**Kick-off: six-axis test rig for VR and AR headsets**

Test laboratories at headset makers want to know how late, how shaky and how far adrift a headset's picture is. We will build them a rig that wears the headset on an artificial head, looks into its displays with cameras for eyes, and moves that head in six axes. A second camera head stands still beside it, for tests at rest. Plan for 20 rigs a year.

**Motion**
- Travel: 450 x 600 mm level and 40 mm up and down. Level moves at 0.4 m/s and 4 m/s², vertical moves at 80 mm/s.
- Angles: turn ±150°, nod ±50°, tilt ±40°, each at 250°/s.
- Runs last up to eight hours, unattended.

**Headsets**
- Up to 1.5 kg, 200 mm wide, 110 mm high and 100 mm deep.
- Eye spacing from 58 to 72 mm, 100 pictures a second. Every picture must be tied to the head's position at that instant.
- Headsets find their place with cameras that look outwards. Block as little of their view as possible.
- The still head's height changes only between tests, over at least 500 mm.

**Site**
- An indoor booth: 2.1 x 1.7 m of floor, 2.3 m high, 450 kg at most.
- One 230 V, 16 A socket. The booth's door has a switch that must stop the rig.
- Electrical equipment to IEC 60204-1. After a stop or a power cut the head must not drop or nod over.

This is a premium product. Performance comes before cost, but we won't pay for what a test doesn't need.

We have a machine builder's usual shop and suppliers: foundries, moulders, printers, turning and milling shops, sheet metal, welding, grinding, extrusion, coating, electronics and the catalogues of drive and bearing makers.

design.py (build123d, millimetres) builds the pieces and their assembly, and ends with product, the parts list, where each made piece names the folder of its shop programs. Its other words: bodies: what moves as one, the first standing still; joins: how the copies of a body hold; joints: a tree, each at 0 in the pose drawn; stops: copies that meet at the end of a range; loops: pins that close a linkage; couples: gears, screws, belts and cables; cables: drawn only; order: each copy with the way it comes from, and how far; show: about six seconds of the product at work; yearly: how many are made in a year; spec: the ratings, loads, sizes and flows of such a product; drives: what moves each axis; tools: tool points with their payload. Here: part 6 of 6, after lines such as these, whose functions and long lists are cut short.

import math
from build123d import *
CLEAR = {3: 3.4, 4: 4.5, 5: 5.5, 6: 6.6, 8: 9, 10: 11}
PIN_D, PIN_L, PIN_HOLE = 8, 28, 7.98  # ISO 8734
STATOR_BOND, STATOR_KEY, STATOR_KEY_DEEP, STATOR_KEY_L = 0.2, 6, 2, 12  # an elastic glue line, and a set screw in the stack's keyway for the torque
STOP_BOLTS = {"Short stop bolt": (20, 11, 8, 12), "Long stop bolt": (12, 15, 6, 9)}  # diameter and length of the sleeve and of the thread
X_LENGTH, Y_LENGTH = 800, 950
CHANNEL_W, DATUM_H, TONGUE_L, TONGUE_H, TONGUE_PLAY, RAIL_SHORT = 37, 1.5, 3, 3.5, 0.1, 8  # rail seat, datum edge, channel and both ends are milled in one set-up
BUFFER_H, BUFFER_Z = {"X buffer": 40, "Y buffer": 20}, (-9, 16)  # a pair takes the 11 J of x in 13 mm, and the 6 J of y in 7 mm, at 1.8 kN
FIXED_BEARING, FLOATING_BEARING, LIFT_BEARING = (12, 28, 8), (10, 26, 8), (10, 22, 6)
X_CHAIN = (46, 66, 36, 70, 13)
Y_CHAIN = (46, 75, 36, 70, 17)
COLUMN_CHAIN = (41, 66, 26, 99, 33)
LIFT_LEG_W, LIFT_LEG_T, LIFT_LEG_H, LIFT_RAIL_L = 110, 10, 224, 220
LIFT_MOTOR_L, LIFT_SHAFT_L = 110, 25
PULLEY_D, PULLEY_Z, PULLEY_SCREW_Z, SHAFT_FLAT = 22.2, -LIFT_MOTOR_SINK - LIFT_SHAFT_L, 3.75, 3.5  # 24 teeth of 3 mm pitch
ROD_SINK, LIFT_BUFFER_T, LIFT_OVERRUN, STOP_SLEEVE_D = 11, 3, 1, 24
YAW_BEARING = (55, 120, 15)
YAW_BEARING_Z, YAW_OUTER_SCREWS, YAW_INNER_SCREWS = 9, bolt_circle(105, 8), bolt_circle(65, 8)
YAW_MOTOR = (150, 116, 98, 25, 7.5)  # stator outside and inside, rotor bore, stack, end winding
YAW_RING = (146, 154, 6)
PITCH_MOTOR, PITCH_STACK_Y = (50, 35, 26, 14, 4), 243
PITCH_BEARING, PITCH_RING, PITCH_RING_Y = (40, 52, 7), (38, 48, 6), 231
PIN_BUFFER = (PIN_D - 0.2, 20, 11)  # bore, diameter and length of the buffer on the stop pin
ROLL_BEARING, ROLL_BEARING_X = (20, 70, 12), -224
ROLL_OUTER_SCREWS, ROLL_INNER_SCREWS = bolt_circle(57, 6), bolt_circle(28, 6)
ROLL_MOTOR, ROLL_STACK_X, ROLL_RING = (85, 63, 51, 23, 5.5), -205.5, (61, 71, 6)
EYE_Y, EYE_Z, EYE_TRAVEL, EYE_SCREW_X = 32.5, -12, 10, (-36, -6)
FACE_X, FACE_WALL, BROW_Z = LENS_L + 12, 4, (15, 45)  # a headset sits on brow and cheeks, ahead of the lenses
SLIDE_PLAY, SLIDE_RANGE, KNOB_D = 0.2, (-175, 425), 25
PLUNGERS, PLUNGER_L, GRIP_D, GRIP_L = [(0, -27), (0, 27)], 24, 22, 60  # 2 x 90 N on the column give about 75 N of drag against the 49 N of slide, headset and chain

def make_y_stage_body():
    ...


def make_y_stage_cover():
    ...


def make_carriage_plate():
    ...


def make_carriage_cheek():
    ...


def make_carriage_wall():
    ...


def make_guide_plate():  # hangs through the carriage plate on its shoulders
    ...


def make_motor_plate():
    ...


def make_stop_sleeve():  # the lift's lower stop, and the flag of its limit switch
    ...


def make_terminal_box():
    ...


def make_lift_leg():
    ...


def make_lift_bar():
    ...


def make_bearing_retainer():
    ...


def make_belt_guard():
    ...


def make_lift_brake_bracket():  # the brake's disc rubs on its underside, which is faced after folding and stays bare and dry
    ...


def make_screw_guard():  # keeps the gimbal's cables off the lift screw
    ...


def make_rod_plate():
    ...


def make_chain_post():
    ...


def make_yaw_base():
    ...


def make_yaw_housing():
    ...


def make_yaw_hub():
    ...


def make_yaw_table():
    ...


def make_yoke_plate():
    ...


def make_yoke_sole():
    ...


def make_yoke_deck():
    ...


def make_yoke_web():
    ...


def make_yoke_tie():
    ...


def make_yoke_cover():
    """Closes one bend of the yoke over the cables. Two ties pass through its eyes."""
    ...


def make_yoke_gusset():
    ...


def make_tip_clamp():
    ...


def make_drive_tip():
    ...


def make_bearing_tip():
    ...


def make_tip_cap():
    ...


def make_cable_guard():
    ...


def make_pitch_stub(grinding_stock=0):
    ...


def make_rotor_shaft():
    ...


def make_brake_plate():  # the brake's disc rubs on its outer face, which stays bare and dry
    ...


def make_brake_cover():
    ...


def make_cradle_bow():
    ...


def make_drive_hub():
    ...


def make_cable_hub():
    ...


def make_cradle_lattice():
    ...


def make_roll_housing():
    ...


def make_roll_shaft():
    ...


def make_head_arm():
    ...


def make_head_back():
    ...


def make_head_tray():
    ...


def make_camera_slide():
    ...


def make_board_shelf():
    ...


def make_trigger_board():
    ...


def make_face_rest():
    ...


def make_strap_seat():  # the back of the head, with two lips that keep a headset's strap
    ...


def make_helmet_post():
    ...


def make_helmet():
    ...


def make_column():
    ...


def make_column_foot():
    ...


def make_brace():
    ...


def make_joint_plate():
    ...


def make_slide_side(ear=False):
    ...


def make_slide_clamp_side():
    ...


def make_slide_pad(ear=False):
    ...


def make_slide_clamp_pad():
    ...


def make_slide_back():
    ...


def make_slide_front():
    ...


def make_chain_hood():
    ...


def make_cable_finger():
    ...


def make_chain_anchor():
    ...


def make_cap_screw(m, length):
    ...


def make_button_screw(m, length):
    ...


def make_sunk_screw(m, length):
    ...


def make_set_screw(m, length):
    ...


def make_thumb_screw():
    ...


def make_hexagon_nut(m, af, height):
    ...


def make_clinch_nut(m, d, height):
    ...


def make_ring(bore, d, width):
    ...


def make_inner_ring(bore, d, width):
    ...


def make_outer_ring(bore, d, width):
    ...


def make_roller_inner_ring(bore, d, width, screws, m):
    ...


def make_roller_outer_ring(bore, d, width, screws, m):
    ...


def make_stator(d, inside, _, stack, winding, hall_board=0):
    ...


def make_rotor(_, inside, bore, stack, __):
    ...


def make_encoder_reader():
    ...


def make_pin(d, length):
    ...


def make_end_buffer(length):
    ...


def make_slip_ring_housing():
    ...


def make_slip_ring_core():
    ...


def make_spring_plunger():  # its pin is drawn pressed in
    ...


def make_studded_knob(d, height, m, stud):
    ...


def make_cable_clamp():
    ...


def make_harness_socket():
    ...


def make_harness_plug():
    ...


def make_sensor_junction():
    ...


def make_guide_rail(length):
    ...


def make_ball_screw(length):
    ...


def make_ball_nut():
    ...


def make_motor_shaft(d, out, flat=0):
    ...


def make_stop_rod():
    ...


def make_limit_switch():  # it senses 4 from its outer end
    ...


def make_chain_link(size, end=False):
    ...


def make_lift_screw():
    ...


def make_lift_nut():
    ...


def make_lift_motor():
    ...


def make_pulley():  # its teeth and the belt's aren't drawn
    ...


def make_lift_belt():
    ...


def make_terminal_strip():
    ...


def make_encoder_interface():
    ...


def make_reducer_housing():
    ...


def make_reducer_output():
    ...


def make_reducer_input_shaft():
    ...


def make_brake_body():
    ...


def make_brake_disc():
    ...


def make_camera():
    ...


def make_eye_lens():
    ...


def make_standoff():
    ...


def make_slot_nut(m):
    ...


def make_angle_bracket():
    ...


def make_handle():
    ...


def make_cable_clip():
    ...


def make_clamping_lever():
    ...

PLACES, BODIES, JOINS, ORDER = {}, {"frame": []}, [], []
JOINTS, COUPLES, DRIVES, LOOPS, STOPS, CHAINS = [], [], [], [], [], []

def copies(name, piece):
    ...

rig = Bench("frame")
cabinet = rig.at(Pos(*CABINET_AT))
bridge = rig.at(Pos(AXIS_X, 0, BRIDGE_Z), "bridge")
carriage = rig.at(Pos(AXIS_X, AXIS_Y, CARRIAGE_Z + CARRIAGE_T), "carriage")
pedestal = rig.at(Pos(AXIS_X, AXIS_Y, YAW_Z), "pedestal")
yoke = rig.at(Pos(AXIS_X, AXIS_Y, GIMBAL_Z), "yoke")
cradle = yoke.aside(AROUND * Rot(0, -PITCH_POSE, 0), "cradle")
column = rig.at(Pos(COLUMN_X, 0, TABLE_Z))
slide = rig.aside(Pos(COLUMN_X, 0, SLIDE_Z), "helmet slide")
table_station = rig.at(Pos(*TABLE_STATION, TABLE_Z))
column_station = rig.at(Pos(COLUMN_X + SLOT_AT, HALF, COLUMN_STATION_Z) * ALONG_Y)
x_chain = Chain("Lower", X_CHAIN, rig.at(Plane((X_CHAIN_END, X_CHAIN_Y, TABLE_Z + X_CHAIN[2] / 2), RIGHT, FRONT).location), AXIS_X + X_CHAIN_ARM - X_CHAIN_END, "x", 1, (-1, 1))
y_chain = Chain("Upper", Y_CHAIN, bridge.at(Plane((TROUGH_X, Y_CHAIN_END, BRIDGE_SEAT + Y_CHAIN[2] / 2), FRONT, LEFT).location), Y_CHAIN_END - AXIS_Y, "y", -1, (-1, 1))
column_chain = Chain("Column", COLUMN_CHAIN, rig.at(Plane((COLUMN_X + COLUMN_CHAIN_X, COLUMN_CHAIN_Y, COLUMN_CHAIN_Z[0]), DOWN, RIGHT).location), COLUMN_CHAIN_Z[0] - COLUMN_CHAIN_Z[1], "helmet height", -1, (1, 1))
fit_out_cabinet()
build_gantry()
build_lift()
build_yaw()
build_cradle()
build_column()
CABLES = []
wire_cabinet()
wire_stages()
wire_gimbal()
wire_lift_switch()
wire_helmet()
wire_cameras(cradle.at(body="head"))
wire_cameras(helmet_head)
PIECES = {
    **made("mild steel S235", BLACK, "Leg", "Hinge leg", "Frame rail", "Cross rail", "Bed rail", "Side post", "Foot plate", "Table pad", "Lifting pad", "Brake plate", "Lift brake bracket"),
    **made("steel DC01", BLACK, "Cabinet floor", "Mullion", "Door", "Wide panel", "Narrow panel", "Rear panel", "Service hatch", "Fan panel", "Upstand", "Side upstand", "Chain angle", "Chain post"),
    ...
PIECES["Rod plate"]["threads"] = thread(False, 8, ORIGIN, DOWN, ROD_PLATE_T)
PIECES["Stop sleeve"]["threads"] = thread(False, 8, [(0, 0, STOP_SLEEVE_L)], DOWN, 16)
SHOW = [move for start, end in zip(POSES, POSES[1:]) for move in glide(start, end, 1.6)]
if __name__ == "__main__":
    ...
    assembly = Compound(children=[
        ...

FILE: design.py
        *copies("Button screw M3x8", make_button_screw(3, 8)),  # Button screw M3x8
        *copies("Limit switch", make_limit_switch()),  # Limit switch
        *copies("Lift limit switch", make_limit_switch()),  # Lift limit switch
        *copies("Button screw M3x12", make_button_screw(3, 12)),  # Button screw M3x12
        *copies("Lower chain link", make_chain_link(X_CHAIN)),  # Lower chain link
        *copies("Upper chain end", make_chain_link(Y_CHAIN, end=True)),  # Upper chain end
        *copies("Y stage body", make_y_stage_body()),  # Y stage body
        *copies("Button screw M5x12", make_button_screw(5, 12)),  # Button screw M5x12
        *copies("Y guide rail", make_guide_rail(Y_LENGTH - RAIL_SHORT)),  # Y guide rail
        *copies("Y ball screw", make_ball_screw(Y_LENGTH)),  # Y ball screw
        *copies("Y ball nut", make_ball_nut()),  # Y ball nut
        *copies("Y buffer", make_end_buffer(BUFFER_H["Y buffer"])),  # Y buffer
        *copies("Y stage cover", make_y_stage_cover()),  # Y stage cover
        *copies("Carriage plate", make_carriage_plate()),  # Carriage plate
        *copies("Lift bearing outer ring", make_outer_ring(*LIFT_BEARING)),  # Lift bearing outer ring
        *copies("Lift bearing inner ring", make_inner_ring(*LIFT_BEARING)),  # Lift bearing inner ring
        *copies("Bearing retainer", make_bearing_retainer()),  # Bearing retainer
        *copies("Button screw M3x10", make_button_screw(3, 10)),  # Button screw M3x10
        *copies("Lift screw", make_lift_screw()),  # Lift screw
        *copies("Lift nut", make_lift_nut()),  # Lift nut
        *copies("Lock nut M10", make_ring(10, 16, 5)),  # Lock nut M10
        *copies("Lift motor", make_lift_motor()),  # Lift motor
        *copies("Lift motor shaft", make_motor_shaft(8, LIFT_SHAFT_L, SHAFT_FLAT)),  # Lift motor shaft
        *copies("Cap screw M4x10", make_cap_screw(4, 10)),  # Cap screw M4x10
        *copies("Pulley", make_pulley()),  # Pulley
        *copies("Lift belt", make_lift_belt()),  # Lift belt
        *copies("Set screw M4x4", make_set_screw(4, 4)),  # Set screw M4x4
        *copies("Belt guard", make_belt_guard()),  # Belt guard
        *copies("Lift brake bracket", make_lift_brake_bracket()),  # Lift brake bracket
        *copies("Lift bar", make_lift_bar()),  # Lift bar
        *copies("Lift leg", make_lift_leg()),  # Lift leg
        *copies("Cap screw M5x16", make_cap_screw(5, 16)),  # Cap screw M5x16
        *copies("Lift guide rail", make_guide_rail(LIFT_RAIL_L)),  # Lift guide rail
        *copies("Cap screw M3x12", make_cap_screw(3, 12)),  # Cap screw M3x12
        *copies("Carriage wall", make_carriage_wall()),  # Carriage wall
        *copies("Guide plate", make_guide_plate()),  # Guide plate
        *copies("Motor plate", make_motor_plate()),  # Motor plate
        *copies("Button screw M5x25", make_button_screw(5, 25)),  # Button screw M5x25
        *copies("Stop sleeve", make_stop_sleeve()),  # Stop sleeve
        *copies("Lift buffer", make_ring(CLEAR[8], 16, LIFT_BUFFER_T)),  # Lift buffer
        *copies("Sensor junction", make_sensor_junction()),  # Sensor junction
        *copies("Button screw M4x30", make_button_screw(4, 30)),  # Button screw M4x30
        *copies("Screw guard", make_screw_guard()),  # Screw guard
        *copies("Carriage cheek", make_carriage_cheek()),  # Carriage cheek
        *copies("Cap screw M5x50", make_cap_screw(5, 50)),  # Cap screw M5x50
        *copies("Terminal strip", make_terminal_strip()),  # Terminal strip
        *copies("Terminal box", make_terminal_box()),  # Terminal box
        *copies("Chain post", make_chain_post()),  # Chain post
        *copies("Upper chain link", make_chain_link(Y_CHAIN)),  # Upper chain link
        *copies("Yaw base", make_yaw_base()),  # Yaw base
        *copies("Rod plate", make_rod_plate()),  # Rod plate
        *copies("Stop rod", make_stop_rod()),  # Stop rod
        *copies("Thin nut M8", make_hexagon_nut(8, 13, 4)),  # Thin nut M8
        *copies("Cap screw M5x25", make_cap_screw(5, 25)),  # Cap screw M5x25
        *copies("Yaw bearing outer ring", make_roller_outer_ring(*YAW_BEARING, YAW_OUTER_SCREWS, 5)),  # Yaw bearing outer ring
        *copies("Yaw bearing inner ring", make_roller_inner_ring(*YAW_BEARING, YAW_INNER_SCREWS, 5)),  # Yaw bearing inner ring
        *copies("Yaw hub", make_yaw_hub()),  # Yaw hub
        *copies("Yaw rotor", make_rotor(*YAW_MOTOR)),  # Yaw rotor
        *copies("Yaw housing", make_yaw_housing()),  # Yaw housing
        *copies("Yaw stator", make_stator(*YAW_MOTOR)),  # Yaw stator
        *copies("Encoder reader", make_encoder_reader()),  # Encoder reader
        *copies("Cap screw M3x8", make_cap_screw(3, 8)),  # Cap screw M3x8
        *copies("Short stop bolt", make_studded_knob(*STOP_BOLTS["Short stop bolt"])),  # Short stop bolt
        *copies("Cap screw M6x30", make_cap_screw(6, 30)),  # Cap screw M6x30
        *copies("Yaw table", make_yaw_table()),  # Yaw table
        *copies("Set screw M6x12", make_set_screw(STATOR_KEY, STATOR_KEY_L)),  # Set screw M6x12
        *copies("Slip ring housing", make_slip_ring_housing()),  # Slip ring housing
        *copies("Slip ring core", make_slip_ring_core()),  # Slip ring core
        *copies("Yaw encoder ring", make_ring(*YAW_RING)),  # Yaw encoder ring
        *copies("Stop pin", make_pin(PIN_D, PIN_L)),  # Stop pin
        *copies("Pin buffer", make_ring(*PIN_BUFFER)),  # Pin buffer
        *copies("Sunk screw M5x25", make_sunk_screw(5, 25)),  # Sunk screw M5x25
        *copies("Roll housing", make_roll_housing()),  # Roll housing
        *copies("Roll bearing outer ring", make_roller_outer_ring(*ROLL_BEARING, ROLL_OUTER_SCREWS, 3)),  # Roll bearing outer ring
        *copies("Roll bearing inner ring", make_roller_inner_ring(*ROLL_BEARING, ROLL_INNER_SCREWS, 3)),  # Roll bearing inner ring
        *copies("Cap screw M3x16", make_cap_screw(3, 16)),  # Cap screw M3x16
        *copies("Roll stator", make_stator(*ROLL_MOTOR)),  # Roll stator
        *copies("Roll shaft", make_roll_shaft()),  # Roll shaft
        *copies("Roll rotor", make_rotor(*ROLL_MOTOR)),  # Roll rotor
        *copies("Roll encoder ring", make_ring(*ROLL_RING)),  # Roll encoder ring
        *copies("Head back", make_head_back()),  # Head back
        *copies("Cap screw M6x14", make_cap_screw(6, 14)),  # Cap screw M6x14
        *copies("Head tray", make_head_tray()),  # Head tray
        *copies("Camera slide", make_camera_slide()),  # Camera slide
        *copies("Camera", make_camera()),  # Camera
        *copies("Eye lens", make_eye_lens()),  # Eye lens
        *copies("Board shelf", make_board_shelf()),  # Board shelf
        *copies("Clinch nut M3", make_clinch_nut(3, 6.3, 1.5)),  # Clinch nut M3
        *copies("Standoff", make_standoff()),  # Standoff
        *copies("Trigger board", make_trigger_board()),  # Trigger board
        *copies("Button screw M3x5", make_button_screw(3, 5)),  # Button screw M3x5
        *copies("Head arm", make_head_arm()),  # Head arm
        *copies("Face rest", make_face_rest()),  # Face rest
        *copies("Strap seat", make_strap_seat()),  # Strap seat
        *copies("Button screw M3x16", make_button_screw(3, 16)),  # Button screw M3x16
        *copies("Thumb screw", make_thumb_screw()),  # Thumb screw
        *copies("Long stop bolt", make_studded_knob(*STOP_BOLTS["Long stop bolt"])),  # Long stop bolt
        *copies("Cradle bow", make_cradle_bow()),  # Cradle bow
        *copies("Cable hub", make_cable_hub()),  # Cable hub
        *copies("Drive hub", make_drive_hub()),  # Drive hub
        *copies("Cradle lattice", make_cradle_lattice()),  # Cradle lattice
        *copies("Pitch stub", make_pitch_stub()),  # Pitch stub
        *copies("Bearing tip", make_bearing_tip()),  # Bearing tip
        *copies("Pitch bearing outer ring", make_outer_ring(*PITCH_BEARING)),  # Pitch bearing outer ring
        *copies("Pitch bearing inner ring", make_inner_ring(*PITCH_BEARING)),  # Pitch bearing inner ring
        *copies("Pitch encoder ring", make_ring(*PITCH_RING)),  # Pitch encoder ring
        *copies("Drive tip", make_drive_tip()),  # Drive tip
        *copies("Reducer housing", make_reducer_housing()),  # Reducer housing
        *copies("Reducer output", make_reducer_output()),  # Reducer output
        *copies("Reducer input", make_reducer_input_shaft()),  # Reducer input
        *copies("Rotor shaft", make_rotor_shaft()),  # Rotor shaft
        *copies("Cap screw M3x6", make_cap_screw(3, 6)),  # Cap screw M3x6
        *copies("Pitch rotor", make_rotor(*PITCH_MOTOR)),  # Pitch rotor
        *copies("Cap screw M3x20", make_cap_screw(3, 20)),  # Cap screw M3x20
        *copies("Pitch stator", make_stator(*PITCH_MOTOR, hall_board=2.5)),  # Pitch stator
        *copies("Brake plate", make_brake_plate()),  # Brake plate
        *copies("Brake body", make_brake_body()),  # Brake body
        *copies("Brake disc", make_brake_disc()),  # Brake disc
        *copies("Cap screw M3x30", make_cap_screw(3, 30)),  # Cap screw M3x30
        *copies("Brake cover", make_brake_cover()),  # Brake cover
        *copies("Yoke sole", make_yoke_sole()),  # Yoke sole
        *copies("Cap screw M6x16", make_cap_screw(6, 16)),  # Cap screw M6x16
        *copies("Yoke plate", make_yoke_plate()),  # Yoke plate
        *copies("Yoke deck", make_yoke_deck()),  # Yoke deck
        *copies("Yoke web", make_yoke_web()),  # Yoke web
        *copies("Yoke tie", make_yoke_tie()),  # Yoke tie
        *copies("Yoke cover", make_yoke_cover()),  # Yoke cover
        *copies("Harness socket", make_harness_socket()),  # Harness socket
        *copies("Harness plug", make_harness_plug()),  # Harness plug
        *copies("Cap screw M4x12", make_cap_screw(4, 12)),  # Cap screw M4x12
        *copies("Yoke gusset", make_yoke_gusset()),  # Yoke gusset
        *copies("Tip clamp", make_tip_clamp()),  # Tip clamp
        *copies("Tip cap", make_tip_cap()),  # Tip cap
        *copies("Cable guard", make_cable_guard()),  # Cable guard
        *copies("Encoder interface", make_encoder_interface()),  # Encoder interface
        *copies("Cable clamp", make_cable_clamp()),  # Cable clamp
        *copies("Column", make_column()),  # Column
        *copies("Column foot", make_column_foot()),  # Column foot
        *copies("Brace", make_brace()),  # Brace
        *copies("Slot nut M8", make_slot_nut(8)),  # Slot nut M8
        *copies("Cable clip", make_cable_clip()),  # Cable clip
        *copies("Angle bracket", make_angle_bracket()),  # Angle bracket
        *copies("Button screw M8x16", make_button_screw(8, 16)),  # Button screw M8x16
        *copies("Button screw M8x20", make_button_screw(8, 20)),  # Button screw M8x20
        *copies("Joint plate", make_joint_plate()),  # Joint plate
        *copies("Handle", make_handle()),  # Handle
        *copies("Chain anchor", make_chain_anchor()),  # Chain anchor
        *copies("Button screw M8x12", make_button_screw(8, 12)),  # Button screw M8x12
        *copies("Column chain end", make_chain_link(COLUMN_CHAIN, end=True)),  # Column chain end
        *copies("Stop knob", make_studded_knob(KNOB_D, 14, 8, 10)),  # Stop knob
        *copies("Slide back", make_slide_back()),  # Slide back
        *copies("Slide side", make_slide_side()),  # Slide side
        *copies("Sunk screw M5x20", make_sunk_screw(5, 20)),  # Sunk screw M5x20
        *copies("Slide pad", make_slide_pad()),  # Slide pad
        *copies("Sunk screw M4x20", make_sunk_screw(4, 20)),  # Sunk screw M4x20
        *copies("Slide clamp side", make_slide_clamp_side()),  # Slide clamp side
        *copies("Slide clamp pad", make_slide_clamp_pad()),  # Slide clamp pad
        *copies("Slide front", make_slide_front()),  # Slide front
        *copies("Spring plunger", make_spring_plunger()),  # Spring plunger
        *copies("Slide grip", make_studded_knob(GRIP_D, GRIP_L, 8, 10)),  # Slide grip
        *copies("Sunk screw M4x16", make_sunk_screw(4, 16)),  # Sunk screw M4x16
        *copies("Clamping lever", make_clamping_lever()),  # Clamping lever
        *copies("Slot nut M6", make_slot_nut(6)),  # Slot nut M6
        *copies("Chain hood", make_chain_hood()),  # Chain hood
        *copies("Cable finger", make_cable_finger()),  # Cable finger
        *copies("Cap screw M4x45", make_cap_screw(4, 45)),  # Cap screw M4x45
        *copies("Helmet post", make_helmet_post()),  # Helmet post
        *copies("Helmet", make_helmet()),  # Helmet
        *copies("Column chain link", make_chain_link(COLUMN_CHAIN)),  # Column chain link
    ])

product = {
    "name": "Six-axis headset test rig",
    "yearly": 20,
    "pieces": PIECES,
    "bodies": BODIES,
    "joins": JOINS,
    "joints": JOINTS,
    "stops": STOPS,
    "loops": LOOPS,
    "couples": COUPLES,
    "drives": DRIVES,
    "tools": [{"on": "Face rest-1", "at": cradle.point((FACE_X, 0, EYE_Z)), "payload_kg": 1.5}],
    # Supply rails
    #   230 V 16 A: cord, terminal rail, isolator, breaker, filter; then the 24 V supply, and through both contactors the four stage drives and the 48 V supply
    #   48 V 21 A, 42 A for 5 s: 48 V supply to the gimbal drive, which draws by power, not by phase current: 1.5 kW with all four axes at peak torque and full speed
    #     the shunt regulator, across the drive's supply terminals, takes what the sinking lift and the braking axes feed back
    #   24 V 8.3 A: 24 V supply to motion controller, computer with its four cameras, safety relay, the gimbal drive's logic, fan, limit switches and trigger boards
    #   24 V 0.85 A for the brakes: 24 V supply, through a pole of each contactor, to the gimbal drive's brake outputs
    #   5 V: encoders and Hall sensors from their drive
    #   earth: terminal rail to studs on control panel, frame, top plate, bridge and carriage, frame to each door; side panels, hatch and duct by toothed washers; motors by their cables
    # Drivers, inputs and their cables; a cable of several cores is drawn as one
    #   two x and two y motors, 9 A peak: a stage drive each, by one power and one encoder cable with M23 plugs; those of y run through the lower chain and the duct
    #   yaw motor 17 A, 47 A peak: gimbal drive, by a 9 mm cable (2.5 mm2) through both chains to the carriage's terminal strip
    #   roll motor 10.5 A, 30 A peak (1 mm2), pitch motor 7 A, 21 A peak (0.75 mm2), lift motor 10 A peak (0.5 mm2), the lift's two brakes on one output and the pitch brake: gimbal drive, by the 10 mm cable to the strip
    #   lift and yaw encoders and the lift's limit switch (15 cores); pitch and roll encoders and the pitch motor's Hall sensors (15 cores): gimbal drive, by a 9 mm cable each to the strip
    #   the head's trigger board, with 24 V pulse and 24 V echo: motion controller, by a 4 mm cable to the strip; the drives pass it their positions
    #   the head's cameras, 3.1 Gbit/s and 24 V 0.13 A each: computer, by a 4 mm coaxial cable each to the strip
    #   from the strip two leads go to the lift motor, one each to the lift screw's brake, yaw stator and yaw reader, and seven through the slip ring to connectors on the yoke; the cradle's go on through pitch stub and roll shaft
    #   the stages' eight limit switches in three break loops: motion controller; the helmet's cameras and trigger board: computer and motion controller, up the brace and through the column chain
    #   three stop buttons, and the booth's door switch at the interlock socket: both channels of the safety relay, which tells the motion controller to stop, then opens the safe torque off
    #     of all five drives and drops both contactors, which cut the motors' and the brakes' supply; only the reset button closes it again
    "cables": CABLES,
    "order": ORDER,
    "show": SHOW,
    "spec": {"grams": 360000, "volts": 230, "watts": 2800},
}
